We need a folding camera quadcopter for beginners, for flying outdoors in light wind with live video on a phone. The buyer is a toy importer who supplies two big retail chains and reopens our price every year, so this is a cheap product and cost comes first. Plan on 50,000 a year.

Folded, with propellers on, it has to fit a carton space of 170 x 130 x 80 mm. Take-off weight must stay under 250 g, the limit for the lightest class. I want 12 minutes in the air on one charge. The camera should look anywhere from straight ahead to straight down. The user sets that before take-off and it has to stay put in flight. The lens mustn't touch the ground on a flat landing, wherever it points. Customers should swap the battery by hand and charge it outside the aircraft from an ordinary 5 V, 1 A phone charger with a Micro-B lead. Toy rules apply, so nobody gets at the bare cell without a tool, and a propeller that hits something should do as little harm as possible. Beginners break propellers, so changing one should be a minute's job with a small screwdriver.

We're a plastics moulder with a small electronics and assembly hall. Our toolroom can't look after moulds with more than two slides. Assembly is by hand, and every station has the same small driver bit, so don't give me a mix of screw heads.

The designer's answer:

## What the brief comes down to

Adding up the pieces gives about 206 g, under the limit of 250 g. A rating of 193 g would fall 13 g short of that, so I rate the aircraft at 206 g and size the drives for it: 52 g of lift per rotor in hover. The other load cases are full throttle, a blade striking something, a fall on one leg, and a child folding the arms.

## Four long arms in a small carton

Efficient rotors need long arms. Each arm is 96 mm from hinge to rotor and reaches 106 mm with its pod, yet the two hinges on a side are only 91 mm apart.

| Layout | Result |
|---|---|
| All arms at one height, folded side by side | Two folded propellers, each 32 mm wide, lie side by side on each flank: 4 x 32 = 128 of the 130 mm before any gaps. Loses |
| Front arms 31.5 mm above the rear arms, folded over them | 112 mm wide. Chosen |

The rear arms swing 115° forward under the nose. Their hubs top out at 38 mm and the nose floor is at 40 mm. The front arms then swing 110° back, and their pods end about 4 mm short of the tail. The height step also settles the landing gear: front legs 43 mm long, and rear motor pockets that reach the ground themselves.

## Slow rotors from cheap motors

Ideal hover power is T^1.5 / √(2ρA). At 0.51 N a 162 mm rotor needs 1.6 W and an 80 mm rotor 3.3 W. Small direct-driven propellers would therefore halve the flight time. Brushless motors would turn the large ones directly, but each needs a three-phase controller, which a cheap product can't carry.

I take a brushed 8520 coreless motor and a 9:54 gear pair of module 0.3, which is 6:1. At 90% efficiency:

| At the rotor | Needed | Available |
|---|---|---|
| Hover, 5,100 rpm | 5.5 mN m | 1.1 x 6 x 0.9 = 5.9 continuous |
| Full throttle, 6,000 rpm, 72 g | 7.6 mN m | 2 x 6 x 0.9 = 10.8 for moments |

At full throttle the teeth carry 7.6 / 8.1 = 0.94 N. At the 10.8 peak it is 1.33 N. I choose a moulded acetal gear and a nylon pinion; their tooth strength and wear beside a hot motor have still to be worked out and tested.

The shaft runs in two 1.5 x 4 x 2 ball bearings, 8.8 mm between centres. Its head bears under the lower one and takes the lift. Torque goes from the gear's stem to the hub through two flats, so the shaft doesn't carry it.

## Blades that give way

Each blade swings on a 2.6 mm steel rivet and folds up to 93° either way when it hits something. The same hinge lets it lie along the folded arm. A blade of about 1.1 g, centred 38 mm out, pulls with 0.0011 x 628² x 0.038 = 16 N at 6,000 rpm. On an eye 2.1 mm thick that is 3 MPa. Polypropylene bends where ABS would crack.

## Arm hinges

Full lift, about 0.75 N at 96 mm, puts 72 N mm on a hinge. The upper journal and the lower post are about 10 mm apart, so each carries 7 N. The journal is hollow and slotted, so the motor leads and their plug pass through it.

Walls of the lower shell are the end stops. An acetal leaf, 2.2 mm thick, rests on the sloping flank of a groove and presses the arm on its stop, so the arm doesn't rattle. I estimate 0.14 to 0.3 N m of hold, against at most 0.011 N m of rotor reaction. That is for a new leaf: it stays bent by 0.55 mm and acetal creeps, so its hold after hot storage is to be tested, and the leaf thickened if the arm rattles. A frontal knock can fold a front arm back instead of breaking it.

## Camera and battery

A motorised camera mount adds mass and cost that a setting made before take-off doesn't need. The lens case turns on two trunnions, with an O-ring of 1 mm cord squeezed into 0.8 mm on each side for friction. Looking down, its face is 11 mm above the ground.

The battery is one 3.7 V, 1,300 mAh pouch in a case closed by four screws. The case slides into the tail through a moulded tunnel that lines it up with a two-blade connector. A sprung tongue under its floor latches it. The tongue is outside the closed floor, so a finger never reaches the cell. The charging board is in the pack, with its Micro-B socket in the side.

## Pieces and processes

At 50,000 a year moulding suits nearly everything, and it's our trade. It asks for thin, even walls, draft, and hollows that open along the pull.

| Pieces | Material | Process and what it asks |
|---|---|---|
| Shells, cover, button, battery bay | ABS | Moulded, walls 1.0 to 1.5 mm; one slide for the nose grille |
| Arms, arm covers, gear caps | ABS | Moulded, 1.2 mm walls; arms open downwards |
| Hubs, hub plates | ABS | Moulded; two slides for the hub's side pockets |
| Camera housing and base, lens case | ABS | Moulded without slides; bearings split at the tilt axis |
| Battery case, floor | ABS | Moulded; two slides and one |
| Blades, two hands | PP | Moulded in polished tools |
| Gears, detent leaves | Acetal | Moulded |
| Pinions | PA6 | Moulded |
| Lamp windows | PC | Moulded |
| Rotor shafts | Stainless steel 420 | Headed, knurled, hardened, ground |
| Blade pins | Steel C10C | Headed; hollow tail rolled over |
| Flight and lamp boards | FR4 | Etched and populated |

Motors, bearings, cell, charging board, camera module, Wi-Fi board, connectors, O-rings and screws are bought. All screws are 1.7 mm self-tappers with one head, in lengths of 5 and 10 mm.

## Leads

Each motor has a pair of 26 AWG leads. Jaws between arm and cover clamp them at the arm's middle screw, and they plug into the flight board. Forks in the lower shell hold the front pairs. Hooks outside the battery tunnel keep the rear pairs away from the sliding pack.

## Assembly and service

1. Build each arm: bearings, shaft, gear, motor with pinion, lamp at the front, cover, gear cap.
2. Close the lens case round its module, build the camera and screw it under the nose.
3. Fit detents, battery bay and flight board in the lower shell. Set the arms on their posts and plug in the leads.
4. Screw the top cover to the upper shell from inside, with the button between them. Close the body with six screws, fit the propellers and slide in the pack.

A propeller, riveted as a unit, comes off with one screw. A motor is harder: its plug is inside the body, so the shells must be opened.

## Check against the brief

| Target | Verdict |
|---|---|
| Folded in 170 x 130 x 80 mm | Met: about 146 x 112 x 70 |
| Under 250 g | Met on estimate: 206 g, which is also the rated mass |
| 12 minutes | Not shown: in hover an estimated 5.8 A x 0.2 h uses 1.16 of 1.30 Ah, but the rated 24 W takes 24 / 3.7 x 0.2 = 1.30 Ah, all there is. Unless test flights draw less, the cell must grow |
| Light wind | To be tested: 4 x 72 g is 1.4 times 206 g, but only for moments; the current limit leaves 223 g, 1.08 times |
| Live video on a phone | To be tested: 720p module and 2.4 GHz Wi-Fi board |
| Camera ahead to straight down | Met: 90° between stops; its hold in flight is to be tested, and the O-rings' 0.8 mm gap narrowed if it slips |
| Lens off flat ground | Met: the barrel's edge is 9.7 mm up at worst, tilted about 60° |
| Battery swapped by hand, cell behind screws | Met as drawn: a finger latch and four screws. Fully lifted, the ABS tongue strains by about 1.3% at its root; its life is to be tested, and the tongue thinned if it cracks |
| Charging from 5 V, 1 A | Met; at least 1.3 hours |
| Propeller change | Met: one screw |
| Harm from blades, falls | To be tested: the tips reach 0.081 x 628 = 51 m/s and have no guards. If they injure, guards or softer edges must be added; if a fall breaks a leg or arm, thicker walls |
| Two slides, one driver bit | Met |
| Low cost | Not costed: 50 screws and 25 moulded shapes |

Weak spots, all still open:

- Full throttle is above the motor's continuous torque, so it is for short climbs only. A beginner won't keep to that, and a burnt-out motor drops the aircraft, so the flight board holds each motor's current, averaged over 5 s, to 1.95 A, with brief peaks left for steering. At the limit it cuts all four motors back together, so that no corner drops. A motor gives 0.56 mN m an ampere, which makes 1.95 x 0.56 x 6 x 0.9 = 5.9 mN m a rotor. That leaves 4 x 52 x 5.9 / 5.5 = 223 g of lift, which hardly climbs; whether it holds height in wind is to be tested. The aircraft isn't released until a test shows that a motor bears 1.95 A shut in its arm on a hot day. If it doesn't, the limit must come down, and below 1.8 A the aircraft no longer hovers. If it fails there or in wind, it needs a stronger motor or less mass.
- If all four motors reach their 3.6 A limit, the battery connector carries 14.8 A of its 15 A. A 2% error in the current limit uses that up, so the limit must come down or the connector be rated higher.
- The 50 screws are the first place to look when the price is reopened. Pieces, moulds and assembly time must be costed before release.

design.py (build123d, millimetres) builds the pieces and their assembly, and ends with product, the parts list, where each made piece names the folder of its shop programs. Its other words: bodies: what moves as one, the first standing still; joins: how the copies of a body hold; joints: a tree, each at 0 in the pose drawn; after: joints that move first; holds_by: the pair that keeps a setting, or hand, or load; lifted: off the floor for this move; stops: copies that meet at the end of a range; couples: gears, screws, belts and cables; cables: drawn only; order: each copy with the way it comes from, and how far; show: about six seconds of the product at work; comes_out: pulls right out; bends: pressed aside as the other moves; limbs: a latch, tab or flap that bends as part of its piece; yearly: how many are made in a year; spec: the ratings, loads, sizes and flows of such a product; drives: what moves each axis; tools: tool points with their payload; balances: it walks, flies, swims or balances. Part 1 of 3:

FILE: design.py
"""Folding camera quadcopter: geared brushed rotors on four swing arms, and a camera that tilts by hand."""

import math
from functools import cache

from build123d import *


# ---- Axes ----
SPAN = 220  # between left and right rotors
FRONT_ROTOR_Y, REAR_ROTOR_Y = -88, 96
ARM_L, ARM_SWEEP = 96, 29  # hinge to rotor; angle from the lateral line
FRONT_Z, REAR_Z = 43, 11.5  # undersides of the arms
FRONT_FOLD, REAR_FOLD = 110, 115  # the rear pods park far enough out for both blades to lie along the keel
BLADE_FOLD, TILT = 93, 90
BLADE_STOW, FRONT_STOW, REAR_STOW = 90, 95, 83  # blades and hubs, as they lie along the folded arms
HINGE_X = SPAN / 2 - ARM_L * math.cos(math.radians(ARM_SWEEP))
FRONT_HINGE_Y = FRONT_ROTOR_Y + ARM_L * math.sin(math.radians(ARM_SWEEP))
REAR_HINGE_Y = REAR_ROTOR_Y - ARM_L * math.sin(math.radians(ARM_SWEEP))
AZIMUTH = {"FR": 44, "FL": -42, "RR": -47, "RL": 37}

# ---- Mouldings and screws ----
WALL, THIN, RIB, SHELL_RIB = 1.3, 1.2, 1.0, 1.15  # body, small mouldings, tips of ribs
DRAFT, ROUND_DRAFT = 0.6, 1
PLAY, PIVOT_PLAY, RUN, PACK_PLAY = 0.1, 0.15, 0.2, 0.3  # of fixed pieces, pivots, what slides, and the battery
CRUSH, CRUSH_RIB_R = 0.1, 0.4  # how far a crush rib stands into what is pressed in, and its radius
SCREW_D, SCREW_L, LONG_SCREW_L = 1.7, 5, 10
PILOT_D, PILOT_DEPTH, CLEAR_D, HEAD_BORE = 1.35, 4.6, 1.9, 3.6
BOSS_D, CUP_D = 3.8, 5.9

# ---- Body: right halves of its outlines, as (x, y, corner radius) ----
NOSE = [(0, -78.4, 150), (28.5, -76.4, 11.5), (33.3, -36, 3), (17, 4)]
NOSE_TOP = [(0, -63.9, 100), (16.6, -63, 2), (22.6, -35.8, 2), (7.3, 4)]
NOSE_FLOOR, NOSE_CREASE, NOSE_PEAK, NOSE_LEAN = 40, 56.5, 63.5, 3
TAIL = [(19.4, 34, 60), (17.4, 53, 30), (15.2, 61, 10), (12, 67.5, 4)]
SPINE = [(19.4, -8), *TAIL]
SPINE_FALL, FACET_RISE, FACET_RUN = 4.5, 8.2, 4.3
KEEL_END = 59.8  # it stops short of the tail, which leaves a finger room under the battery's latch
KEEL = [(14, -35.3, 3), (18.6, -30, 3), (19.4, -2, 60), TAIL[0], (17.4, 53, 20), (15.5, KEEL_END, 2)]
BELLY, KEEL_WALL, BELLY_CHAMFER, REVEAL = 8.7, 1.4, 3, 0.3
LUG = [(9, 30.1), (34, 40.7, 2), (34.2, 54, 2), (30.3, 57.8, 2), (9, 57.8)]
LUG_EDGE, LUG_TOP, LUG_CHAMFER = 25.4, 28.8, 2.1
REAR_STOP, REAR_STOP_FLAT = (2.6, 6), 5.45  # from and to along the arm, and from its middle; both faces lean alike and bear all over
ARM_H, HINGE_GAP = 10.8, 0.15
FRONT_SEAM, REAR_SEAM = FRONT_Z + ARM_H + HINGE_GAP, REAR_Z + ARM_H + HINGE_GAP
SEAM = [(0, FRONT_SEAM), (28, REAR_SEAM)]  # (y, z) where the seam runs down the side
LIP_T, LIP_H, LIP_END = 1.1, 1.2, -54  # the lip round the nose
LOWER_TABS_Y, UPPER_TABS_Y, TAB_X, TAB_T, TAB_H = (3, 17), (10, 24), 16.3, 1.4, 3  # ribs of each shell that reach behind the other's flank
NOSE_DOME, COVER_DOME = (700, -15, 62.9), (440, -14, 65.1)  # radius, y and z of the crown
COVER = [(0, -45.1, 120), (16.3, -44, 3), (20.4, -6, 2), (16.8, 3.5, 3), (16.5, 38, 120), (14.6, 56, 20), (11.4, 65.2, 4)]
COVER_T, COVER_OVERHANG = 1.5, 0.4
STRAKE = (0, 48, 2.2, 0.4)  # from y, to y, width, height
COVER_SCREWS = [(9, -36), (8, 46)]
COVER_BOSS_H = 4.2
DECK_WINDOWS = [(-8, 3), (7, 22), (25, 39)]  # from y to y
SHELL_SCREWS = [(20, -68.5, 53), (21, -17.4, 51), (18.4, 54.4, 21.5)]  # x, y, z where the bosses meet
SPIGOT_H = 0.8
GRILLE = [(-16.4, 43.3), (16.4, 43.3), (19.9, 51.4), (-19.9, 51.4)]  # (x, z)
GRILLE_DEPTH, GRILLE_TOP_ROW, GRILLE_ROW_PITCH, GRILLE_PITCH = 0.2, 50.2, 1.9, 4.15
GRILLE_SLOT, GRILLE_ROWS = (2.2, 1.0), (10, 9, 8, 9)
BUTTON_Y, BUTTON_SIZE, BUTTON_TOP = -19.4, (7.6, 11.2), 65.7
BUTTON_GUIDE_Z = 54
BUTTON_FLANGE, BUTTON_STEM, BUTTON_TRAVEL = (62, 63.05), 2.4, 0.25
BUTTON_LIFT, BUTTON_WELL_Z = 0.3, BUTTON_FLANGE[0] - BUTTON_TRAVEL - 0.45  # it lies on the key, free of the cover above and the well below

# ---- Arms: x along the arm from its hinge, +y the way it folds, z up from its underside ----
ARM_W = 11.4
ROOT_L, ROOT_THICKER = (9.5, 12), 0.9
RIDGE_LOW, RIDGE_HIGH, STEP_X, STEP_LEAN = 11, 14.7, (12, 37), 15
JOURNAL_D, JOURNAL_H, JOURNAL_BORE, RING_D, RING_H = 7.4, 2.9, 4.8, 10.2, 10
JOURNAL_LEAD, RING_LEAD = 0.5, 0.6
PLUG_WAY = (3.5, 4.3)  # width and reach of the slot that lets a motor's plug through the journal
FRONT_WIRE_ANGLE, REAR_WIRE_ANGLE, WIRE_GAP, FORK_X = 165, 200, 2.4, 19.1  # the leads' way out of a hinge
POST_D, POST_H, SOCKET_WALL = 4.8, 4, 0.95  # the hinge's lower pivot
ARM_SCREWS = [(14, 5), (44, 7), (71, 7)]  # x, and z where boss and cover meet
ARM_RIBS_X = (19, 26, 33, 40, 48, 55, 62, 68)
POD_R, POD_H, DECK_Z = 9.9, 15.5, 12.2
WELL_R = 8.65
TOWER_D, TOWER_FOOT = 6.5, 1.4
LEG_SCREW_Y, LEG_SCREW_Z, POD_PLATE_R = 6.5, 2.7, POD_R - THIN - 1.5 * PLAY
LEAD_D, LEAD_Y, LEAD_Z, LEAD_PINCH = 0.8, 3.6, 3.9, 0.05  # the 26 AWG leads along an arm
POCKET_DEPTH, FRONT_POCKET_DEPTH = REAR_Z, 12
FRONT_POCKET = [(79, -5.7, 2), (90, -5.7, 10), (99.5, -3.8, 2), (99.5, 3.8, 2), (90, 5.7, 10), (79, 5.7, 2)]
FRONT_POCKET_RAKE = 1.2
REAR_POCKET = [(79.4, -5.7, 5.6), (101, -5.7, 4.5), (101, 5.7, 4.5), (79.4, 5.7, 5.6)]
REAR_POCKET_RAKE = 6
VENT_W, VENT_DEPTH, VENT_ANGLE = 1.3, 6.8, 22
LEG_TOP = [(95.3, -4.6, 1.6), (104.4, -4.6, 4.4), (104.4, 4.6, 4.4), (95.3, 4.6, 1.6)]
LEG_TAPER, FOOT_CHAMFER = 1.5, 0.7
LAMP_ANGLE, LAMP_H, LAMP_PROUD = 46, 4.3, 0.4
GUARD_PANEL_TOP, GUARD_RIB_TOP = 9, 14
LAMP_BOARD, LAMP_BOARD_X, LAMP_PADS = (9, 8, 1.0), 100.3, [(2.6, -2.2), (-2.6, -2.2)]
DETENT_EYE, DETENT_ELBOW, DETENT_SEAT = (-11.5, -14.5), -8, 5  # from the hinge; the seat is the nose's radius at rest
DETENT_T, DETENT_H, DETENT_Z, DETENT_TAIL, DETENT_PRELOAD = 2.2, 6.5, 3, 8.5, 0.55
DETENT_EYE_D, DETENT_NOSE_W, DETENT_TIP_R, DETENT_WEDGE = 4.6, 2.3, 0.6, 20
DETENT_DRIFT, GROOVE_FLOOR, GROOVE_LEAD = 0.5, 4.4, 0.7  # the nose drifts sideways by half of what it is bent
CRADLE_ANGLES = (-90, 58, 122)  # of the ribs round the leaf's eye, from its tail
RAMP_PULLING, RAMP_PUSHING = 62, 28  # of a flank that pulls on the leaf, and of one that pushes on it
FRONT_DETENT_TURN = 30

# ---- Drive ----
MODULE, GEAR_TEETH, PINION_TEETH, SHIFT = 0.3, 54, 9, 0.35
GEAR_BACKLASH, PINION_BACKLASH, MESH_ROOM = 0.07, 0.01, 0.03  # they run with their centres 0.1 off either way
CENTRES = MODULE * (GEAR_TEETH + PINION_TEETH) / 2 + MESH_ROOM
RATIO = GEAR_TEETH / PINION_TEETH
MOTOR_X = ARM_L - CENTRES
MOTOR_D, MOTOR_L, MOTOR_SHAFT_D, MOTOR_SHAFT_L = 8.5, 20, 1.0, 4.8  # coreless motor 8520
MOTOR_TOP, MOTOR_SEAT_Z = DECK_Z - THIN, 5
MOTOR_VENT = (118, 17, 3.9, 4.9)  # angle, half its span, radii
PINION_Z, PINION_H, PINION_BORE, TOOTH_LEAD = 12.3, 3.2, 0.95, 0.3
GEAR_Z, GEAR_H, GEAR_WEB, GEAR_RIM_R = 12.7, 2.4, 1.0, 6.6
GEAR_HOLES, GEAR_HOLE_D, GEAR_HOLE_R = 6, 2, 4.55
STEM_D, STEM_FLATS, STEM_TOP = 5, 3.8, 21.6
BEARING, BEARING_GRIP = (1.5, 4, 2), 0.04  # 681X: bore, outside, width
SHAFT_D, KNURL_D, SHAFT_TOP, SHAFT_HEAD, SHAFT_GRIP = 1.5, 1.36, 16.3, (2.6, 0.6), 0.06
END_PLAY, GEAR_FLOOR = 0.15, 1  # the gear is pressed on until the floor of its bore meets the shaft
CAP_R, CAP_HOLE_D, CAP_Z = 9, 11, 16.1
CAP_TABS, CAP_TAB_W, CAP_TAB_Z = (30, 80, 125, -30, -80, -125), 2.4, 14.6
LOBE_R, LOBE_TOP, LOBE_HOLE_D, CAP_SCREW_X, EAR_R = 3.7, 17, 4.8, -15.6, 2.2

# ---- Propeller: z from the arm's underside ----
PIVOT_X, HUB_W = 6.7, 7.2
HUB_Z, HUB_BASE_L, HUB_EDGE, HUB_DECK, HUB_TOP, PLATE_TOP = 17.9, 11, 21, 22.2, 24.6, 26.5
HUB_POCKET = (4, 20.1, 2, 2.2, 1.6)  # x, z, length, height, depth
HUB_RIB = (2.3, 3.4)  # y and diameter of the round rib on each side
PIN_D, PIN_HEAD, PIN_SEAT = 2.6, (3.5, 0.7), 25.7
PIN_TAIL_D, PIN_BORE, PIN_RIM, PIN_FOOT, RIVET_WELL_D = 1.8, 1.1, (2.8, 0.35), 20.2, 3.4  # a tubular tail, rolled over under the hub
BLADE_PLAY, EYE_PLAY = 0.3, 0.25  # along the pin, and round the eye
EYE_R, NECK_W, NECK_L, NECK_R = 3.5, 7.1, 6, 2.4
# From the pivot: x, leading (y, z), trailing (y, z), camber, thickness
BLADE_ROWS = [(-6, 7.5, 23.7, -13.5, 16.6, 2.2, 1.7), (8, 7.5, 24, -13.4, 16.8, 1.9, 1.6), (22, 7.5, 24.5, -12.3, 18.1, 1.5, 1.4),
              (36, 7.4, 24.8, -10.3, 20.2, 1.1, 1.2), (50, 6.9, 25, -8.2, 22.3, 0.8, 1.05), (64, 5.9, 25.2, -6, 24, 0.5, 0.95), (78, 4.6, 25.2, -4.2, 24.9, 0.3, 0.9)]
BLADE_EDGE = 0.7
BLADE_ROOT = 4
BLADE_LEADING = [(BLADE_ROOT, 3), (9, 4.9), (16, 6.3), (27, 6.7), (40, 6.5), (53, 5.8), (64, 4.8), (70, 4)]
BLADE_TIP = (74.5, 0.8)
BLADE_TRAILING = [(70, -3.9), (53, -6.9), (38, -9.2), (25, -11.1), (15, -12)]
BLADE_HEEL = [(10.4, -10.8), (7.2, -6.9), (BLADE_ROOT, -3)]

# ---- Camera ----
CAMERA = [(14.3, -73, 1.6), (14.3, -36, 1.6)]
CAMERA_FLOOR = 15.5
ARCH_R, ARCH_Z = 5.6, 21.3
TILT_Y, TILT_Z = -65, 20
DRUM_R, DRUM_W, BARREL_R, BARREL_L = 5.8, 10.8, 5.1, 9
TRUNNION_D, TRUNNION_L, O_RING_CORD, O_RING_GAP = 3, 2.2, 1, 0.8  # O-ring 3 x 1, squeezed by a fifth
SENSOR, LENS_D, BEZEL = (6.5, 3, 6.5), 6.4, (8.2, 1.2)
CASE_PEG = (3.4, 2.1, 1.2, 1.6)  # y, z, diameter, length
CAMERA_SCREW, CAMERA_CUP_TOP = (9.6, -55), 32
CAMERA_FOOT = (8.4, -69.4, 5.1, 6, 2.6)  # x, y, width, length, height
WIFI, WIFI_Y = (25, 1.0, 21.8), -46
WIFI_WAY = (0, -45, 16, 10)  # x, y, width, length of the way up into the nose, for leads and warm air
CAMERA_VENT_W, CAMERA_VENT_PITCH, SIDE_VENTS, SIDE_VENT_H, BASE_VENTS, BASE_VENT_L = 1.5, 3, 4, 15, 5, 12

# ---- Battery ----
CELL, CELL_Y, SWELL = (25, 60, 9), 27.9, 1.2  # SWELL: free room over the pouch
PAD = (18, 50, 0.8)
PACK_W, PACK_FRONT, PACK_Z, PACK_WALL, PACK_FLOOR_T = 27.8, -9.5, REAR_SEAM + 0.1, 1, 1.2
PACK_NOSE, PACK_SHOULDER = (1.5, 3), 59.5  # lead-in at its front corners; where it narrows to the grip
GRIP_W, GRIP_RIBS_Y, GRIP_RIB_D = 20.6, (61.4, 63.4, 65.4), 1.2
PACK_SCREWS = [(9.4, -5.35), (7.8, 63.4)]
CHARGER, USB, USB_Y, CHARGE_LAMP_Y = (24.6, 22, 0.8), (5.3, 7.5, 2.6), 5, 11.5  # USB: a Micro-B socket
SOCKET_BODY, PLUG_BODY, BLADES_X, CONTACT = (7, 5.5, 4.2), (7, 4.8), (1.6, -1.6), (0.6, 4.5, 2.6)
PACK_RIM = PACK_Z + PACK_FLOOR_T
CELL_Z = PACK_RIM + PAD[2]
CHARGER_Z = CELL_Z + CELL[2] + SWELL
PLUG_Z = CHARGER_Z + CHARGER[2] + SOCKET_BODY[2] / 2
PACK_TOP = PLUG_Z + SOCKET_BODY[2] / 2 + PLAY + PACK_WALL
TONGUE_W, TONGUE_T, TONGUE_ROOT, TONGUE_LIFT = 11, 1.6, 42, 3  # the latch hangs under the floor, which ends its lift
TONGUE_TAPER = 0.2  # thicker at the root and thinner at the tip by this
TONGUE_Z = PACK_Z - TONGUE_LIFT - TONGUE_T
BARB, BARB_PLAY, FINGER_RIBS_Y, FINGER_HOOK = 1.4, 0.3, (61.5, 64), 2.5
BULKHEAD_Y, RAIL_X = PACK_FRONT - 1.6, 8
BAY_X, BAY_ROOF, BAY_MOUTH, BAY_FLARE = (PACK_W + 0.5) / 2, PACK_TOP + PACK_PLAY, 51.5, (0.8, 3.5)
BAY_WINDOWS, BAY_HOOK_Y, BAY_HOLD_Y = [(-1, 22), (26, 52)], 41, 44

# ---- Flight board ----
BOARD, BOARD_Y, BOARD_Z, BOARD_R, BOARD_HOLE_D = (31, 76, 1.0), -34, 46, 2, 2
BOARD_SCREWS = [(11.5, -67.5), (11.5, -13.5)]
MOTOR_SOCKETS = {"FR": (12.2, -46), "FL": (-12.2, -46), "RR": (12.2, 0), "RL": (-12.2, 0)}
LAMP_SOCKETS = {"FR": (12.4, -53.5), "FL": (-12.4, -53.5)}
WIFI_SOCKET = (-12.4, -26)
SUPPLY_PINS, AERIAL_PAD = (0, PACK_FRONT - PLUG_BODY[1] / 2), (0, -69.8)
KEY_BODY, KEY_H, PLUG_GRIP = (6, 6, 3.5), 5, 0.04

SUB, KEEP = Mode.SUBTRACT, Mode.INTERSECT
BASE = (Align.CENTER, Align.CENTER, Align.MIN)


# ---- Features that all mouldings share ----
def tan(degrees):
    return math.tan(math.radians(degrees))


def turned(point, degrees):
    c, s = math.cos(math.radians(degrees)), math.sin(math.radians(degrees))
    return (point[0] * c - point[1] * s, point[0] * s + point[1] * c, *point[2:])


def flipped(corners):
    return [(-c[0], *c[1:]) for c in corners]


def both_sides(half):
    return [*half, *flipped([c for c in half[::-1] if c[0]])]


def oblong(x, y, length, width, radius=0):
    return [(x + i * length / 2, y + j * width / 2, radius) for i, j in ((-1, -1), (1, -1), (1, 1), (-1, 1))]


def strip(a, b, width, radius=0):
    """The corners of a bar from a to b."""
    bar = oblong(math.dist(a, b) / 2, 0, math.dist(a, b), width, radius)
    return [(a[0] + x, a[1] + y, r) for x, y, r in (turned(c, math.degrees(math.atan2(b[1] - a[1], b[0] - a[0]))) for c in bar)]


def sketch(corners, z=0.0, inset=0.0):
    """A level face through corners (x, y, radius), drawn in all round by inset."""
    if sum(a[0] * b[1] - a[1] * b[0] for a, b in zip(corners, corners[1:] + corners[:1])) < 0:
        corners = corners[::-1]
    points, bends, edges = [Vector(c[0], c[1], z) for c in corners], [], []
    for k, corner in enumerate(corners):
        a, b = (points[k] - points[k - 1]).normalized(), (points[(k + 1) % len(points)] - points[k]).normalized()
        half = math.atan2(a.cross(b).Z, a.dot(b)) / 2
        inward, sign = Vector(0, 0, 1).cross(a + b).normalized(), math.copysign(1, half)
        point = points[k] + inward * (inset / math.cos(half))
        radius = max(corner[2] - inset * sign, 0.3) if corner[2:] and corner[2] else 0
        reach = radius * math.tan(abs(half))
        bends.append((point - a * reach, point + inward * (sign * radius * (1 / math.cos(half) - 1)), point + b * reach, radius))
    for (start, middle, end, radius), after in zip(bends, bends[1:] + bends[:1]):
        if radius:
            edges.append(Edge.make_three_point_arc(start, middle, end))
        if (after[0] - end).length > 1e-6:
            edges.append(Edge.make_line(end, after[0]))
    return Face(Wire(edges))


def drafted(corners, tip, root, inset=0.0, lean=DRAFT, mode=Mode.ADD):
    """A pad, rib or pocket that has its outline at the height tip and widens toward root."""
    loft([sketch(corners, tip, inset), sketch(corners, root, inset - abs(root - tip) * tan(lean))], ruled=True, mode=mode)


def boss(spots, tip, root, d, lean=DRAFT, mode=Mode.ADD):
    """Round bosses or bores that are d across at the height tip and widen toward root."""
    with Locations(*[Location((s[0], s[1], tip), (0 if root > tip else 180, 0, 0)) for s in spots]):
        Cone(d / 2, d / 2 + abs(root - tip) * tan(lean), abs(root - tip), align=BASE, mode=mode)


def straight(spots, z0, z1, d, mode=SUB):
    """Pin holes and seats, which have no draft."""
    with Locations(*[(s[0], s[1], min(z0, z1)) for s in spots]):
        Cylinder(d / 2, abs(z1 - z0), align=BASE, mode=mode)


def pilot(at, mouth, bottom):
    """A tapered hole for a self-tapping screw."""
    boss([at], bottom, mouth, PILOT_D - abs(mouth - bottom) * tan(ROUND_DRAFT), ROUND_DRAFT, SUB)


def screw_seat(spots, seat, mouth):
    """A counterbore from mouth to the seat of a screw's head, and the shank's hole beyond it."""
    boss(spots, seat, mouth, HEAD_BORE, mode=SUB)
    straight(spots, seat, seat + math.copysign(WALL + 0.1, seat - mouth), CLEAR_D)


def lathed(profile, at=(0, 0), mode=Mode.ADD):
    """A profile of (radius, z), revolved about an upright axis."""
    revolve(Pos(*at) * Face(Wire.make_polygon([(r, 0, z) for r, z in profile])), Axis((*at, 0), (0, 0, 1)), mode=mode)


def dome(shape, lower=0.0):
    radius, y, z = shape
    return Location((0, y, z - radius), (0, 90, 0)) * Solid.make_sphere(radius - lower)


def dome_z(shape, x, y):
    radius, crown_y, z = shape
    return z - radius + math.sqrt(radius**2 - x**2 - (y - crown_y) ** 2)


def mirrored(piece):
    with BuildPart() as other:
        add(piece)
        mirror(about=Plane.XZ, mode=Mode.REPLACE)
    return other.part


def hinge(front):
    """The right hinge's y, its arm's underside, and how far it folds."""
    return (FRONT_HINGE_Y, FRONT_Z, FRONT_FOLD) if front else (REAR_HINGE_Y, REAR_Z, REAR_FOLD)


def by_hinge(point, front):
    """A point of the right detent, on the body."""
    x, y = turned(point, FRONT_DETENT_TURN * front)[:2]
    return HINGE_X + x, hinge(front)[0] + y


def along_detent(past_eye, aside=0.0):
    x, y = turned((past_eye, aside), math.degrees(math.atan2(DETENT_EYE[1], DETENT_EYE[0] - DETENT_ELBOW)))
    return DETENT_EYE[0] + x, DETENT_EYE[1] + y


def by_wire_gap(reach, aside, front):
    """A point on the leads' way out of the right hinge."""
    x, y = turned((reach, aside), FRONT_WIRE_ANGLE if front else REAR_WIRE_ANGLE)
    return HINGE_X + x, hinge(front)[0] + y


def hand(corners, side):
    return corners if side > 0 else flipped(corners)


# ---- Body ----
def seam_z(y):
    (y0, z0), (y1, z1) = SEAM
    return z0 + (z1 - z0) * (y - y0) / (y1 - y0)


def seam_tab(y, way, side):
    """A rib on one shell's flank, whose tab reaches up (way 1) or down behind the other's."""
    foot, tip = seam_z(y) - 1.2 * way, seam_z(y) + TAB_H * way
    wall = TAIL[0][0] - (WALL + (tip - 21) * tan(0.65) if way > 0 else KEEL_WALL + REVEAL - (tip - REAR_SEAM) * tan(DRAFT))
    tab, point = (hand(strip((TAB_X, y), (wall - gap, y), TAB_T), side) for gap in (PLAY, PLAY + 0.4))
    with BuildPart() as rib:
        drafted(hand(strip((TAB_X - 0.04, y), (21, y), TAB_T + 0.08), side), tip, BELLY if way > 0 else NOSE_PEAK)
        add(below_seam(), mode=KEEP if way > 0 else SUB)
    add(rib.part)
    loft([sketch(tab, foot, -0.04), sketch(tab, tip - 0.8 * way), sketch(point, tip, 0.02)], ruled=True)


def nose_lip():
    """A lip on the upper shell that reaches down behind the lower one's wall."""
    nose, face = both_sides(NOSE), WALL + PLAY + LIP_H * tan(NOSE_LEAN)
    with BuildPart() as lip:
        drafted(nose, FRONT_SEAM, NOSE_CREASE + 2, WALL - 0.3)
        drafted(nose, FRONT_SEAM - LIP_H, FRONT_SEAM + 0.5, face)
        drafted(nose, NOSE_CREASE + 2.1, FRONT_SEAM - 2, face + LIP_T + 0.05, mode=SUB)
        drafted(oblong(0, LIP_END - 20, 80, 40), FRONT_SEAM - 2, NOSE_CREASE + 3, mode=KEEP)
    return lip.part


def below_seam():
    side = [(-120, -30), (120, -30), (120, REAR_SEAM), *SEAM[::-1], (-120, FRONT_SEAM)]
    return Solid.extrude(Face(Wire.make_polygon([(-80, y, z) for y, z in side])), (160, 0, 0))


@cache
def upper_form(wall=0.0):
    """The upper shell's outside, or with wall the room in it; both run on below the seam."""
    deck = dome(COVER_DOME, COVER_T + PLAY + wall)
    nose, spine, foot = both_sides(NOSE), both_sides(SPINE), 18 - wall
    with BuildPart() as form:
        loft([sketch(nose, 47 - wall, wall - 0.12), sketch(nose, NOSE_CREASE - 0.6 * wall, wall + 0.05),
              sketch(both_sides(NOSE_TOP), NOSE_PEAK - 0.6 * wall, wall)], ruled=True)
        add(dome(NOSE_DOME, wall), mode=KEEP)
        with BuildPart():
            crease = Location((0, 0, NOSE_CREASE - 0.3 - 0.3 * wall), (-SPINE_FALL, 0, 0))
            loft([sketch(spine, foot, wall - 0.05), crease * sketch(spine, 0, wall + 0.4), Pos(0, 0, FACET_RISE) * crease * sketch(spine, 0, wall + FACET_RUN)], ruled=True)
            drafted(both_sides(COVER), 66, 48, wall + COVER_OVERHANG + 0.3, lean=1)
            add(deck, mode=KEEP)
        for lug in (LUG, flipped(LUG)):
            loft([sketch(lug, foot + 1, wall - 0.06), sketch(lug, LUG_EDGE - 0.3 * wall, wall + 0.06), sketch(lug, LUG_TOP - wall, LUG_CHAMFER + 0.55 * wall)], ruled=True)
    return form.part


def cover_seat(x, y):
    return round(dome_z(COVER_DOME, x, y) - COVER_T - COVER_BOSS_H, 1)


def battery_door():
    """The notch in the tail that the battery slides through."""
    with BuildPart() as door:
        jamb = [(BAY_X - 0.2, 55), (BAY_X - 0.2, PACK_SHOULDER - 0.5), (BAY_X + 3, PACK_SHOULDER + 2), (BAY_X + 3, 72)]
        drafted(both_sides(jamb), BAY_ROOF, REAR_SEAM - 1)
    return door.part


def button_well(grow=0.0):
    return oblong(0, BUTTON_Y, BUTTON_SIZE[0] + 2.8 + 2 * grow, BUTTON_SIZE[1] + 2.8 + 2 * grow, 2 + grow)


@cache
def make_upper_shell():
    with BuildPart() as shell:
        add(upper_form())
        add(upper_form(WALL), mode=SUB)
        add(below_seam(), mode=SUB)
        with BuildPart():  # bosses, hinge rings and ribs
            for x, y, z in SHELL_SCREWS:
                boss([(x, y), (-x, y)], z, z + 11 if y < 0 else LUG_TOP - 0.8, BOSS_D)
            for front in (True, False):
                y, z, _ = hinge(front)
                boss([(HINGE_X, y), (-HINGE_X, y)], z + ARM_H + HINGE_GAP, z + ARM_H + RING_H, RING_D)
            for x, y in COVER_SCREWS:
                boss([(x, y), (-x, y)], cover_seat(x, y) - WALL, 66, BOSS_D + 2 * WALL)
            drafted(button_well(THIN), BUTTON_WELL_Z - THIN, 66)
            boss([(0, BUTTON_Y)], BUTTON_GUIDE_Z, BUTTON_WELL_Z - 0.5, BUTTON_STEM + 2.9)
            for side in (1, -1):
                drafted(strip((side * (BAY_X - 0.5), BAY_HOLD_Y), (side * 21, BAY_HOLD_Y), SHELL_RIB), BAY_ROOF + PACK_WALL + PLAY, 66)  # holds the bay down
                for y in UPPER_TABS_Y:
                    seam_tab(y, -1, side)
                drafted(oblong(side * SHELL_SCREWS[2][0], LUG[-1][1] - WALL, 2.8, 1.2), REAR_SEAM + 0.3, LUG_TOP)
                drafted(strip((side * (HINGE_X + JOURNAL_D / 2 + 0.7), FRONT_HINGE_Y), (side * 34, FRONT_HINGE_Y + 0.8), 6.4), FRONT_SEAM + 0.3, NOSE_PEAK)
            add(nose_lip())
            add(upper_form(WALL / 2), mode=KEEP)
        for x, y, z in both_sides(SHELL_SCREWS):
            pilot((x, y), z, z + PILOT_DEPTH + 1.2)
        for front in (True, False):  # each journal's seat, with a lead-in, and a gap that gathers its wires
            y, z, _ = hinge(front)
            with BuildPart(mode=SUB):
                boss([(HINGE_X, y), (-HINGE_X, y)], z + ARM_H + RING_H, z + ARM_H, JOURNAL_D + PIVOT_PLAY - (2 * RING_H - JOURNAL_H) * tan(DRAFT))
                mouth, gap = z + ARM_H + HINGE_GAP, strip(by_wire_gap(0, 0, front), by_wire_gap(6, 0, front), WIRE_GAP)
                boss([(HINGE_X, y), (-HINGE_X, y)], mouth + RING_LEAD + 0.2, mouth - 0.1, JOURNAL_D + PIVOT_PLAY - 0.4, lean=45)
                for side in (1, -1):
                    loft([sketch(hand(gap, side), at, inset) for at, inset in ((mouth - 0.1, -0.7), (mouth + 1.5, -0.08), (mouth + RING_H - 1, 0))], ruled=True)
                add(upper_form(WALL - 0.05), mode=KEEP)
        for x, y in COVER_SCREWS:
            boss([(x, y), (-x, y)], cover_seat(x, y), 67, BOSS_D + RUN, mode=SUB)
            straight([(x, y), (-x, y)], cover_seat(x, y) - 2, cover_seat(x, y), CLEAR_D)
        drafted(button_well(), BUTTON_WELL_Z, 67, mode=SUB)
        boss([(0, BUTTON_Y)], BUTTON_GUIDE_Z - 0.5, 63, BUTTON_STEM + RUN + 0.05, mode=SUB)
        for y0, y1 in DECK_WINDOWS:
            extrude(sketch(oblong(0, (y0 + y1) / 2, 18, y1 - y0, 2.5), 54), 13, mode=SUB)
        add(battery_door(), mode=SUB)
    return shell.part


@cache
def lower_form(wall=0.0):
    """The lower shell's outside, or with wall the room in it; both run on above the seam."""
    nose, keel, top = both_sides(NOSE), both_sides(KEEL), FRONT_SEAM + 2 + wall
    nose_in = lambda z: wall + (FRONT_SEAM - z) * tan(NOSE_LEAN)
    keel_in = lambda z: KEEL_WALL * wall / WALL + REVEAL + (REAR_SEAM - z) * tan(DRAFT)
    with BuildPart() as form:
        edge = NOSE_FLOOR + 1.4 + 0.4 * wall
        loft([sketch(nose, NOSE_FLOOR + wall, nose_in(edge) + 1.4 - 0.6 * wall), sketch(nose, edge, nose_in(edge)), sketch(nose, top, nose_in(top))], ruled=True)
        edge, floor = BELLY + BELLY_CHAMFER + 0.4 * wall, BELLY + KEEL_WALL * wall / WALL
        loft([sketch(keel, floor, keel_in(edge) + BELLY_CHAMFER - 0.6 * wall), sketch(keel, edge, keel_in(edge)), sketch(keel, top + 1, keel_in(top + 1))], ruled=True)
        for lug in (LUG, flipped(LUG)):
            drafted(lug, floor, REAR_SEAM + 3 + wall, wall + 0.25, lean=1)
    return form.part


def arm_sweep(front, side):
    """The room that an arm swings through; its two flanks are the hinge's stops."""
    y, z, fold = hinge(front)
    flank = ARM_W / 2 + 0.02
    open_stop = [(30, -flank)] if front else [(REAR_STOP[1] - 0.5, -flank), (REAR_STOP[1] - 0.5, -flank - 2), (30, -flank - 2)]
    corners = [(0, -flank), *open_stop, turned((40, 0), fold / 2), turned((30, flank), fold), turned((0, flank), fold)]
    on_body = lambda points: [(side * (HINGE_X + u), y + (v if front else -v)) for u, v in (turned(c[:2], -ARM_SWEEP) for c in points)]
    with BuildPart() as sweep:
        drafted(on_body(corners), z - 0.4, z + ARM_H + 2)
        if not front:
            stop = strip(*((x, -REAR_STOP_FLAT - 2.02) for x in REAR_STOP), 4)
            drafted(on_body(stop), z + ARM_H + 2.1, z - 1, mode=SUB)
            boss([(side * HINGE_X, y)], z - 0.4, z + ARM_H + 2, ARM_W + 2 * PIVOT_PLAY - 0.04)
    return sweep.part


def latch_notch():
    with BuildPart() as notch:
        drafted(oblong(0, KEEL_END - 1, TONGUE_W + 4 * PACK_PLAY, 4), TONGUE_Z - PACK_PLAY, REAR_SEAM + 1)
    return notch.part


def detent_seat(front, side):
    """A boss, three ribs that cradle the leaf's eye, and one that its tail bears on."""
    seat, foot = hinge(front)[1] + DETENT_Z, NOSE_FLOOR if front else BELLY
    top, at = seat + DETENT_H - 0.2, lambda past_eye, aside: hand([by_hinge(along_detent(past_eye, aside), front)], side)[0]
    boss([at(0, 0)], seat, foot, BOSS_D + 0.4)
    with BuildPart() as ribs:
        for angle in CRADLE_ANGLES:
            ends = [at(*turned((reach, 0), angle)) for reach in (1, DETENT_EYE_D / 2 + 0.13, 6.5 if angle < 0 else 4.4)]
            drafted(strip(*ends[:2], SHELL_RIB), seat - 0.2, foot, -0.04)
            drafted(strip(*ends[1:], WALL), top, foot)
        drafted(strip(at(DETENT_TAIL - 1, DETENT_T / 2 + 0.06), at(DETENT_TAIL - 1, 6.5), WALL), top, foot)
        boss([at(0, 0)], top - 1.2, top + 0.1, DETENT_EYE_D, lean=30, mode=SUB)
        drafted(strip(at(DETENT_TAIL - 2, 0), at(DETENT_TAIL, 0), DETENT_T), top - 1.2, top + 0.1, lean=30, mode=SUB)
    add(ribs.part)


def grille_slots():
    """The slots, as faces in front of the nose."""
    faces = []
    for row, count in enumerate(GRILLE_ROWS):
        z = GRILLE_TOP_ROW - row * GRILLE_ROW_PITCH
        edge = GRILLE[1][0] + (GRILLE[2][0] - GRILLE[1][0]) * (z - GRILLE[1][1]) / (GRILLE[2][1] - GRILLE[1][1]) - 0.2
        for k in range(count):
            x = (k - (count - 1) / 2) * GRILLE_PITCH
            x0, x1 = max(x - GRILLE_SLOT[0] / 2, -edge), min(x + GRILLE_SLOT[0] / 2, edge)
            faces.append(Plane.XZ.offset(80) * sketch(oblong((x0 + x1) / 2, z, x1 - x0, GRILLE_SLOT[1], 0.3)))
    return faces


def grille_panel(depth):
    """All that lies in front of the grille's panel, to this depth in the wall."""
    with BuildPart() as panel:
        extrude(Plane.XZ.offset(100) * sketch(GRILLE), -28)
        add(lower_form(depth), mode=SUB)
    return panel.part


@cache
def make_lower_shell():
    nose_floor, floor = NOSE_FLOOR + WALL, BELLY + KEEL_WALL
    fork = FRONT_HINGE_Y + (FORK_X - HINGE_X) * tan(FRONT_WIRE_ANGLE)
    with BuildPart() as shell:
        add(lower_form())
        add(lower_form(WALL), mode=SUB)
        add(below_seam(), mode=KEEP)
        with BuildPart():  # screw tubes, posts, battery rails and bulkhead
            for x, y, z in SHELL_SCREWS:
                boss([(x, y), (-x, y)], z + SPIGOT_H, (NOSE_FLOOR if y < 0 else BELLY) + 1, CUP_D + 0.3)
            (x0, y0), (x1, y1) = BOARD_SCREWS
            boss([(x0, y0), (-x0, y0)], BOARD_Z, NOSE_FLOOR, BOSS_D - 0.2)
            boss([(x1, y1), (-x1, y1)], BAY_ROOF, BELLY, BOSS_D - 0.2)
            drafted(strip((-x1, BULKHEAD_Y), (x1, BULKHEAD_Y), SHELL_RIB), BAY_ROOF - RUN, BELLY)
            for side in (1, -1):
                drafted(strip((side * RAIL_X, BULKHEAD_Y), (side * RAIL_X, KEEL_END), WALL), PACK_Z, BELLY)
                drafted(strip((side * x1, y1), (side * 21, y1), SHELL_RIB), PLUG_Z - 8, BELLY)
                drafted(strip((side * (x1 - 0.6), y1), (side * (x1 - 0.6), BULKHEAD_Y), WALL), BAY_ROOF - 2 * RUN, BELLY)
                for y in LOWER_TABS_Y:  # each tab's rib is also a seat of the bay's wall
                    seam_tab(y, 1, side)
                    drafted(strip((side * (BAY_X + RUN), y), (side * (TAB_X + 0.5), y), SHELL_RIB), PACK_Z, BELLY)
                    drafted(strip((side * (BAY_X + PACK_WALL + RUN), y), (side * (TAB_X + 0.5), y), RIB), PACK_Z + 1.5, PACK_Z - 1)
                drafted(strip((side * FORK_X, SHELL_SCREWS[1][1]), (side * FORK_X, fork), WALL), SHELL_SCREWS[1][2] - 0.5, NOSE_FLOOR)
                drafted(oblong(side * (HINGE_X - 1.2), LUG[-1][1] - 3, 9.6, 4.8), REAR_SEAM - 0.1, BELLY)  # ties the rear arm's stop to the screw tube
                drafted(oblong(side * (HINGE_X - 3.4), LUG[-1][1] - WALL - PLAY - 0.65, 2.6, 1.2), REAR_SEAM + 2, REAR_SEAM - 0.5)  # and hooks it behind the upper lug's wall
                drafted(oblong(side * (HINGE_X + 3), FRONT_HINGE_Y - 9.6, 2.8, 3.6), FRONT_Z + 7, NOSE_FLOOR)  # widens the front arm's stop
                drafted(oblong(side * (SHELL_SCREWS[1][0] + BOSS_D / 2 + RUN + 1), SHELL_SCREWS[1][1] + 2.2, 2, 4), FRONT_SEAM - 0.1, NOSE_FLOOR)  # and backs its stop when folded
                for front in (True, False):
                    detent_seat(front, side)
            with BuildPart():  # keeps the wall's thickness behind the grille
                drafted(oblong(0, -78, 2 * GRILLE[2][0] + 1, 8), GRILLE[2][1] + 1, NOSE_FLOOR)
                add(lower_form(WALL + 2 * GRILLE_DEPTH), mode=SUB)
            add(lower_form(WALL / 2), mode=KEEP)
        for side in (1, -1):  # forks that keep the front leads in line with the rings' gaps
            drafted(oblong(side * FORK_X, fork, TAB_T, WIRE_GAP + 2 * TAB_T), FRONT_SEAM + 5.8, nose_floor - 0.3)
            drafted(oblong(side * FORK_X, fork, 3, WIRE_GAP), FRONT_SEAM + JOURNAL_H + 0.2, FRONT_SEAM + 6, mode=SUB)
        for front in (True, False):
            y, z, _ = hinge(front)
            for side in (1, -1):
                add(arm_sweep(front, side), mode=SUB)
                foot, r = (nose_floor if front else floor) - 0.3, POST_D / 2
                lathed([(0, foot), (r + 1.9, foot), (r + 1.8, z - HINGE_GAP), (r + 0.3, z - HINGE_GAP), (r, z + HINGE_GAP), (r, z + POST_H - 0.4), (r - 0.4, z + POST_H), (0, z + POST_H)], (side * HINGE_X, y))
            boss([(HINGE_X, y), (-HINGE_X, y)], foot + 0.3, z + POST_H + 1, POST_D - 2.6, mode=SUB)
            eye = by_hinge(DETENT_EYE, front)
            straight([eye, *flipped([eye])], z + DETENT_Z, z + DETENT_Z - 4.3, PILOT_D)
        for x, y, z in SHELL_SCREWS:
            boss([(x, y), (-x, y)], z, z + 1, BOSS_D + RUN, lean=8, mode=SUB)
            screw_seat([(x, y), (-x, y)], z - WALL, (NOSE_FLOOR if y < 0 else BELLY) - 0.5)
        for screw, top in zip(BOARD_SCREWS, (BOARD_Z, BAY_ROOF)):
            straight(both_sides([screw]), top, top - PILOT_DEPTH - 0.2 * (top < BOARD_Z), PILOT_D)
        slot = oblong(0, BULKHEAD_Y, PLUG_BODY[0] + RUN, 3)
        loft([sketch(slot, PLUG_Z - 2.7), sketch(slot, BAY_ROOF - 1, -0.06), sketch(slot, BAY_ROOF, -0.7)], ruled=True, mode=SUB)
        add(latch_notch(), mode=SUB)
        straight(both_sides([CAMERA_SCREW]), NOSE_FLOOR - 1, nose_floor + 1, CLEAR_D)
        extrude(sketch(oblong(*WIFI_WAY, 1.5), NOSE_FLOOR - 1), WALL + 2, mode=SUB)
        add(grille_panel(GRILLE_DEPTH), mode=SUB)
        extrude(grille_slots(), -6.5, mode=SUB)
    return shell.part


@cache
def make_top_cover():
    with BuildPart() as cover:
        drafted(both_sides(COVER), 66, 54, 0.4, lean=2)
        add(dome(COVER_DOME), mode=KEEP)
        with BuildPart():
            y0, y1, width, height = STRAKE
            drafted(strip((0, y0), (0, y1), width, 1), 66, 58, 0.1, lean=1)
            add(dome(COVER_DOME, -height), mode=KEEP)
        add(dome(COVER_DOME, COVER_T), mode=SUB)
        for x, y in COVER_SCREWS:
            seat = cover_seat(x, y)
            boss([(x, y), (-x, y)], seat, seat + COVER_BOSS_H + 0.7, BOSS_D)
            straight([(x, y), (-x, y)], seat, seat + PILOT_DEPTH - 0.2, PILOT_D)
        extrude(sketch(oblong(0, BUTTON_Y, *BUTTON_SIZE, 1.3), 60, -RUN), 8, mode=SUB)
    return cover.part


@cache
def make_button():
    cap = oblong(0, 0, *BUTTON_SIZE, 1.3)
    with BuildPart() as button:
        extrude(sketch(oblong(0, 0, BUTTON_SIZE[0] + 2.2, BUTTON_SIZE[1] + 2.2, 1.8), BUTTON_FLANGE[0]), BUTTON_FLANGE[1] - BUTTON_FLANGE[0])
        extrude(sketch(cap, BUTTON_FLANGE[1]), BUTTON_TOP - BUTTON_FLANGE[1])
        fillet(button.edges().group_by(Axis.Z)[-1], 0.3)
        drafted(cap, BUTTON_TOP - THIN, BUTTON_FLANGE[0], THIN, mode=SUB)
        boss([(0, 0)], BOARD_Z + BOARD[2] + KEY_H, BUTTON_TOP - 0.5, BUTTON_STEM)
    return button.part


@cache
def make_detent():
    """A leaf whose nose drops into the grooves of an arm's barrel. It is drawn unbent, and fits either way up."""
    apex = DETENT_PRELOAD - DETENT_SEAT + DETENT_TIP_R * (1 / math.sin(math.radians(DETENT_WEDGE)) - 1)
    half, back = DETENT_NOSE_W / 2, DETENT_ELBOW - DETENT_T / 2
    shoulder = apex - half / tan(DETENT_WEDGE)
    nose = [(back, -half), (shoulder, -half), (apex, 0, DETENT_TIP_R), (shoulder, half), (back, half, 0.9)]
    with BuildPart() as leaf:
        for end in (DETENT_H / 2, -DETENT_H / 2):
            drafted(strip(along_detent(DETENT_TAIL), (DETENT_ELBOW, 0), DETENT_T - 0.07), end, 0)
            drafted(nose, end, 0, 0.02)
            boss([DETENT_EYE], end, 0, DETENT_EYE_D)
            tip = DETENT_PRELOAD - DETENT_SEAT
            extrude(Plane.XZ * sketch([(tip - 0.6, 1.05 * end), (tip + 0.2, 1.05 * end), (tip + 0.2, 0.7 * end)]), DETENT_NOSE_W, both=True, mode=SUB)  # lead-in
        straight([DETENT_EYE], -DETENT_H, DETENT_H, CLEAR_D)
    return leaf.part


# ---- Arms ----
def beam(wall=0.0):
    """The arm's outline; its root is thicker inside, for the detent's grooves and the stop."""
    half = ARM_W / 2
    if not wall:
        return [(-half, -half, half), (ARM_L, -half), (ARM_L, half), (-half, half, half)]
    neck = half - ROOT_THICKER
    return [(-neck, -neck, neck), (ROOT_L[0], -neck), (ROOT_L[1], -half), (ARM_L, -half), (ARM_L, half), (ROOT_L[1], half), (ROOT_L[0], neck), (-neck, neck, neck)]


@cache
def arm_form(wall=0.0):
    """An arm's outside, or with wall the room in it."""
    half, foot = ARM_W / 2, -wall
    slope = (RIDGE_HIGH - RIDGE_LOW) / ARM_W
    with BuildPart() as form:
        drafted(beam(wall), POD_H, foot, wall + POD_H * tan(ROUND_DRAFT), ROUND_DRAFT)
        ridge = [(y, RIDGE_LOW + (y + half) * slope - 1.05 * wall) for y in (-8, 8)]
        extrude(Plane.YZ.offset(-10) * sketch([*ridge, (8, 20), (-8, 20)]), ARM_L + 20, mode=SUB)
        step = [(STEP_X[0] + (STEP_X[1] - STEP_X[0]) * (y + half) / ARM_W + 2 * wall, y) for y in (-8, 8)]
        drafted([(-12, -8), *step, (-12, 8)], ARM_H - wall, POD_H + 1, lean=STEP_LEAN, mode=SUB)
        top = DECK_Z - wall if wall else POD_H
        if wall:
            extrude(sketch(oblong(ARM_L - 8, 0, 24, 16), top), 6, mode=SUB)
        boss([(ARM_L, 0)], top, foot, 2 * (POD_R - wall - top * tan(ROUND_DRAFT)), ROUND_DRAFT)
    return form.part


def lobe(grow=0.0):
    """The gear cap's outline round the pinion and the screw, from the rotor's axis."""
    half = [(CAP_SCREW_X - EAR_R - grow, 0.8 * EAR_R + grow, EAR_R - 0.1), (-CENTRES - 1, LOBE_R + grow, 6), (-6, LOBE_R + grow)]
    return [*half, *[(c[0], -c[1], *c[2:]) for c in half[::-1]]]


def sector(angle, r0, r1, z=0.0, x=0.0):
    """A piece of a ring that spans angle to each side of +x."""
    at = lambda r, a: Vector(*turned((r, 0, z), a)) + Vector(x, 0, 0)
    return Face(Wire([Edge.make_three_point_arc(at(r1, -angle), at(r1, 0), at(r1, angle)), Edge.make_line(at(r1, angle), at(r0, angle)),
                      Edge.make_three_point_arc(at(r0, angle), at(r0, 0), at(r0, -angle)), Edge.make_line(at(r0, -angle), at(r1, -angle))]))


def motor_vents():
    """Two curved slots over the motor's shoulder."""
    angle, half, r0, r1 = MOTOR_VENT
    with BuildPart() as slots:
        for side in (1, -1):
            place = Pos(MOTOR_X, 0) * Rot(0, 0, side * angle)
            loft([place * sector(half, r0, r1, MOTOR_TOP + 0.05), place * sector(half + 1, r0 - 0.06, r1 + 0.06, POD_H)], ruled=True)
            extrude(place * sector(half - 2, r0, MOTOR_D / 2, MOTOR_TOP - 0.1), 0.3, dir=(0, 0, 1))
    return slots.part


def lamp_notch():
    with BuildPart() as notch:
        loft([sector(LAMP_ANGLE + 1.5, 7.9, 12, -1, ARM_L), sector(LAMP_ANGLE + 0.5, 8, 11.9, LAMP_H + PLAY, ARM_L)], ruled=True)
    return notch.part


def groove(front, folded, grow=0.0):
    """The bent nose rests clear of the floor, on the flank that it must climb, and so presses the arm against its stop."""
    pushing = front != folded
    ramp = math.radians(RAMP_PUSHING if pushing else RAMP_PULLING)
    drift = DETENT_DRIFT * DETENT_PRELOAD * (1 if pushing else -1)
    touch = DETENT_SEAT + DETENT_TIP_R * (1 - math.cos(ramp))
    flank = lambda r: drift + DETENT_TIP_R * math.sin(ramp) + (r - touch) / math.tan(ramp) + grow / math.sin(ramp)
    floor, rim = GROOVE_FLOOR - grow / 4, ARM_W / 2 + RUN + grow / 4
    corners = [(floor, flank(floor)), (rim, flank(rim)), (rim, -1.8 - grow / 4), (floor, -1.2 - grow / 4)]
    angle = 180 + ARM_SWEEP + FRONT_DETENT_TURN * front - hinge(front)[2] * folded
    return [turned((r, aside if folded else -aside), angle) for r, aside in corners]


def groove_mouth(front):
    """Eases the nose back as the arm is set on its post."""
    with BuildPart() as mouth:
        loft([sketch(groove(front, False, GROOVE_LEAD), -0.1), sketch(groove(front, False), DETENT_Z - 0.4, 0.02)], ruled=True)
    return mouth.part


def stop_flat():
    """What a rear arm gives up for the flat that meets its stop."""
    with BuildPart() as flat:
        drafted(strip((0.5, -REAR_STOP_FLAT - 1), (REAR_STOP[1] + 0.5, -REAR_STOP_FLAT - 1), 2), ARM_H + 2.1, -1)
    return flat.part


def plug_way():
    return strip((0, 0), (PLUG_WAY[1], 0), PLUG_WAY[0], 0.4)


def crush_ribs(at, d, mouth, bottom):
    """Four ribs with a lead-in, in the seat of a part that is d across."""
    way, taper = math.copysign(1, bottom - mouth), abs(bottom - mouth) * tan(ROUND_DRAFT) / 2
    for k in range(4):
        x, y = turned((d / 2 - CRUSH + CRUSH_RIB_R, 0), 45 + 90 * k)
        lathed([(0, mouth), (0.1, mouth), (CRUSH_RIB_R - taper, mouth + 0.6 * way), (CRUSH_RIB_R + taper, bottom + 0.1 * way), (0, bottom + 0.1 * way)], (at[0] + x, at[1] + y))

@cache
def arm(front):
    rotor, motor, cap_screw = [(ARM_L, 0)], [(MOTOR_X, 0)], [(ARM_L + CAP_SCREW_X, 0)]
    with BuildPart() as shell:
        add(arm_form())
        if front:
            proud = POD_R + LAMP_PROUD - 0.1
            loft([sector(LAMP_ANGLE, 9, proud, LAMP_H - 1, ARM_L), sector(LAMP_ANGLE - 0.6, 9.1, proud - 0.1, GUARD_PANEL_TOP, ARM_L)], ruled=True)
            drafted(oblong(ARM_L + POD_R - 0.3, 0, 0.7, 3.2), GUARD_RIB_TOP, GUARD_PANEL_TOP - 1)
        add(arm_form(THIN), mode=SUB)
        with BuildPart():  # bosses, ribs, motor seat and bearing tower
            for x, z in ARM_SCREWS:
                boss([(x, 0)], z, POD_H, BOSS_D, ROUND_DRAFT)
            boss(cap_screw, 6.6, POD_H, BOSS_D + 0.4, ROUND_DRAFT)
            boss(motor, MOTOR_SEAT_Z, POD_H, MOTOR_D + 2 * THIN + 0.4, ROUND_DRAFT)
            boss(rotor, TOWER_FOOT, POD_H, TOWER_D - 0.1, ROUND_DRAFT)
            drafted(strip((MOTOR_X, 0), rotor[0], 3.4), MOTOR_SEAT_Z + 0.5, POD_H)
            for side in (1, -1):  # webs that brace the tower, and jaws that clamp the leads against the cover
                drafted(strip((ARM_L, side * 2.9), (ARM_L, side * 11), SHELL_RIB), LEG_SCREW_Z + 0.3 if front else THIN, POD_H)
                drafted(strip(*((ARM_SCREWS[1][0], side * y) for y in (CUP_D / 2 + RUN, 6)), THIN), LEAD_Z + LEAD_D * (0.5 + front) - LEAD_PINCH, POD_H)
            for k, (x0, x1) in enumerate(zip(ARM_RIBS_X, ARM_RIBS_X[1:])):
                if not x0 < ARM_SCREWS[1][0] < x1:
                    drafted(strip((x0, 5.6 * (-1) ** k), (x1, -5.6 * (-1) ** k), RIB), 6.5, POD_H)
            if front:
                for side in (1, -1):
                    drafted(strip((ARM_L, side * (LEG_SCREW_Y - BOSS_D / 2)), (ARM_L, side * 12), BOSS_D, 1.85), LEG_SCREW_Z, POD_H, lean=ROUND_DRAFT)
                    drafted(oblong(LAMP_BOARD_X + LAMP_BOARD[2] / 2, side * (LAMP_BOARD[0] / 2 + 0.25), LAMP_BOARD[2] + 2.4, 2.1), LAMP_H + 0.6, POD_H)
            add(arm_form(THIN / 2), mode=KEEP)
        boss(motor, DECK_Z, MOTOR_TOP - 1.5, MOTOR_D + 2 * THIN - 0.2)
        r = JOURNAL_D / 2
        lathed([(0, ARM_H - 0.5), (r, ARM_H - 0.5), (r, ARM_H + JOURNAL_H - JOURNAL_LEAD), (r - JOURNAL_LEAD, ARM_H + JOURNAL_H), (0, ARM_H + JOURNAL_H)])
        boss([(0, 0)], ARM_H + JOURNAL_H, ARM_H - 2, JOURNAL_BORE, mode=SUB)
        drafted(plug_way(), ARM_H + JOURNAL_H + 0.1, ARM_H - 2, mode=SUB)
        for folded in (False, True):
            drafted(groove(front, folded), DETENT_Z - 0.5, ARM_H + 0.5, 0.04, mode=SUB)
        add(groove_mouth(front), mode=SUB)
        if not front:
            add(stop_flat(), mode=SUB)
        for x, z in ARM_SCREWS:
            pilot((x, 0), z, z + PILOT_DEPTH)
        # gear well, and the cap's seat, notches and screw
        boss(rotor, DECK_Z, POD_H + 1, 2 * WELL_R - 0.12, ROUND_DRAFT, SUB)
        with BuildPart(mode=SUB):
            drafted([(ARM_L + c[0], *c[1:]) for c in lobe(PLAY)], DECK_Z, POD_H + 1)
            boss(rotor, POD_H + 2, DECK_Z - 1, 2 * POD_R - 0.7, ROUND_DRAFT, SUB)
        boss(motor, DECK_Z, POD_H + 1, LOBE_HOLE_D, mode=SUB)
        straight(motor, MOTOR_TOP - 1, DECK_Z + 0.5, LOBE_HOLE_D - 0.6)
        add(motor_vents(), mode=SUB)
        with Locations((ARM_L, 0, CAP_TAB_Z)), PolarLocations(0, 1):
            for angle in CAP_TABS:
                with Locations(Rot(0, 0, angle) * Pos(POD_R - 0.5, 0)):
                    Box(2.4, CAP_TAB_W + PLAY, 2, align=BASE, mode=SUB)
        pilot(cap_screw[0], DECK_Z, DECK_Z - PILOT_DEPTH)
        # seat for an 8520 motor, and for two 681X bearings
        boss(motor, MOTOR_TOP, MOTOR_SEAT_Z - 0.1, MOTOR_D + PLAY, ROUND_DRAFT, SUB)
        r, low, high = (BEARING[1] - BEARING_GRIP) / 2, TOWER_FOOT + BEARING[2], DECK_Z - BEARING[2]
        lathed([(0, TOWER_FOOT), (r + 0.25, TOWER_FOOT), (r, TOWER_FOOT + 0.3), (r, low), (r - 0.35, low), (r - 0.45, high), (r, high),
                (r, DECK_Z - 0.3), (r + 0.25, DECK_Z), (0, DECK_Z)], rotor[0], SUB)
        crush_ribs(motor[0], MOTOR_D, MOTOR_SEAT_Z + 0.1, MOTOR_TOP)
        if front:
            add(lamp_notch(), mode=SUB)
            drafted(oblong(LAMP_BOARD_X + LAMP_BOARD[2] / 2, 0, LAMP_BOARD[2] + PIVOT_PLAY, LAMP_BOARD[0] + RUN), THIN + LAMP_BOARD[1] + 0.3, LAMP_H + 0.3, mode=SUB)
            for side in (1, -1):
                pilot((ARM_L, side * LEG_SCREW_Y), LEG_SCREW_Z, LEG_SCREW_Z + PILOT_DEPTH + 2)
    return shell.part


def leg_section(z, wall=0.0):
    return sketch(LEG_TOP, z, wall - z * LEG_TAPER / FRONT_Z)


@cache
def pocket_form(front, wall=0.0):
    """The motor pocket under an arm's cover, with the leg at the front; with wall, the room in it."""
    top, depth = (FRONT_POCKET, FRONT_POCKET_DEPTH) if front else (REAR_POCKET, POCKET_DEPTH)
    if front:
        floor = [(c[0] + FRONT_POCKET_RAKE * (c[0] < MOTOR_X), *c[1:]) for c in top]
    else:
        floor = [(c[0] - REAR_POCKET_RAKE * (c[0] > MOTOR_X), *c[1:]) for c in top]
    with BuildPart() as form:
        loft([sketch(floor, -depth + 0.9 * wall, wall + 0.14), sketch(top, 0, wall)], ruled=True)
        if front and wall:
            loft([leg_section(-FRONT_Z + 2 * wall, wall), leg_section(0, wall)], ruled=True)
        elif front:
            loft([leg_section(-FRONT_Z, FOOT_CHAMFER), leg_section(-FRONT_Z + FOOT_CHAMFER), leg_section(0)], ruled=True)
    return form.part


def vents():
    """Two slots that let air past a rear motor."""
    centre = REAR_POCKET[0][0] + ARM_W / 2
    with BuildPart() as slots:
        for side in (1, -1):
            a, b = (turned((-r, 0), side * VENT_ANGLE) for r in (3.8, 6.6))
            drafted(strip((centre + a[0], a[1]), (centre + b[0], b[1]), VENT_W), -VENT_DEPTH, THIN + 1)
    return slots.part


def leg_screw_well(side):
    return strip((ARM_L, side * (LEG_SCREW_Y - HEAD_BORE / 2)), (ARM_L, side * 12), HEAD_BORE, 1.75)


@cache
def arm_cover(front):
    depth = FRONT_POCKET_DEPTH if front else POCKET_DEPTH
    with BuildPart() as cover:
        extrude(sketch(beam(THIN), 0, THIN + PLAY), THIN)
        straight([(ARM_L, 0)], 0, THIN, 2 * POD_PLATE_R, Mode.ADD)
        add(pocket_form(front))
        add(pocket_form(front, THIN), mode=SUB)
        extrude(sketch(FRONT_POCKET if front else REAR_POCKET, 0, THIN + 0.02), THIN, mode=SUB)
        extrude(sketch(strip((MOTOR_X - (5.8 if front else 4.3), 0), (MOTOR_X + 2.8, 0), ARM_W + 1)), THIN, mode=SUB)  # the plate is open beside the motor
        if front:
            extrude(leg_section(0, THIN + 0.02), THIN, mode=SUB)
            screws = [(ARM_L, LEG_SCREW_Y), (ARM_L, -LEG_SCREW_Y)]
            with BuildPart():  # a sunk screw on each side of the leg, and vents under the motor
                boss(screws, LEG_SCREW_Z, THIN / 2, CUP_D)
                straight([(ARM_L, 0)], 0, LEG_SCREW_Z, 2 * POD_PLATE_R, KEEP)
            straight(screws, 0, LEG_SCREW_Z, CLEAR_D)
            for side in (1, -1):
                drafted(leg_screw_well(side), LEG_SCREW_Z - THIN, 0, mode=SUB)
                extrude(sketch(oblong(MOTOR_X + side * 3, 0, VENT_W, 5.6, 0.6), -depth - 1), THIN + 1.5, mode=SUB)
        else:
            add(vents(), mode=SUB)
        for side in (1, -1):  # ledges under the motor, and pads that steady its lower end
            drafted(oblong(MOTOR_X, side * (MOTOR_D / 2 + 0.38), THIN + 0.6, 0.7), MOTOR_TOP - MOTOR_L + 2.8, -depth + 0.5)
            drafted(oblong(MOTOR_X, side * 3.8, THIN, 2), MOTOR_TOP - MOTOR_L, -depth + 0.5)
        drafted(oblong(ARM_SCREWS[1][0], 0, THIN, 2 * LEAD_Y + 1.3), LEAD_Z - LEAD_D / 2 + LEAD_PINCH, THIN / 2)  # the leads' lower jaw
        for x, z in ARM_SCREWS:
            boss([(x, 0)], z, THIN / 2, CUP_D)
            screw_seat([(x, 0)], z - THIN, -0.5)
        r = (POST_D + PIVOT_PLAY) / 2
        boss([(0, 0)], POST_H + 0.2, THIN / 2, 2 * (r + SOCKET_WALL))
        lathed([(0, 0), (r + 0.3, 0), (r, 0.3), (r, POST_H + 0.2), (0, POST_H + 0.2)], mode=SUB)
    return cover.part


def make_front_right_arm():
    return arm(True)


def make_front_left_arm():
    return mirrored(arm(True))


def make_rear_left_arm():
    return arm(False)


def make_rear_right_arm():
    return mirrored(arm(False))


def make_front_arm_cover():
    return arm_cover(True)


def make_rear_arm_cover():
    return arm_cover(False)
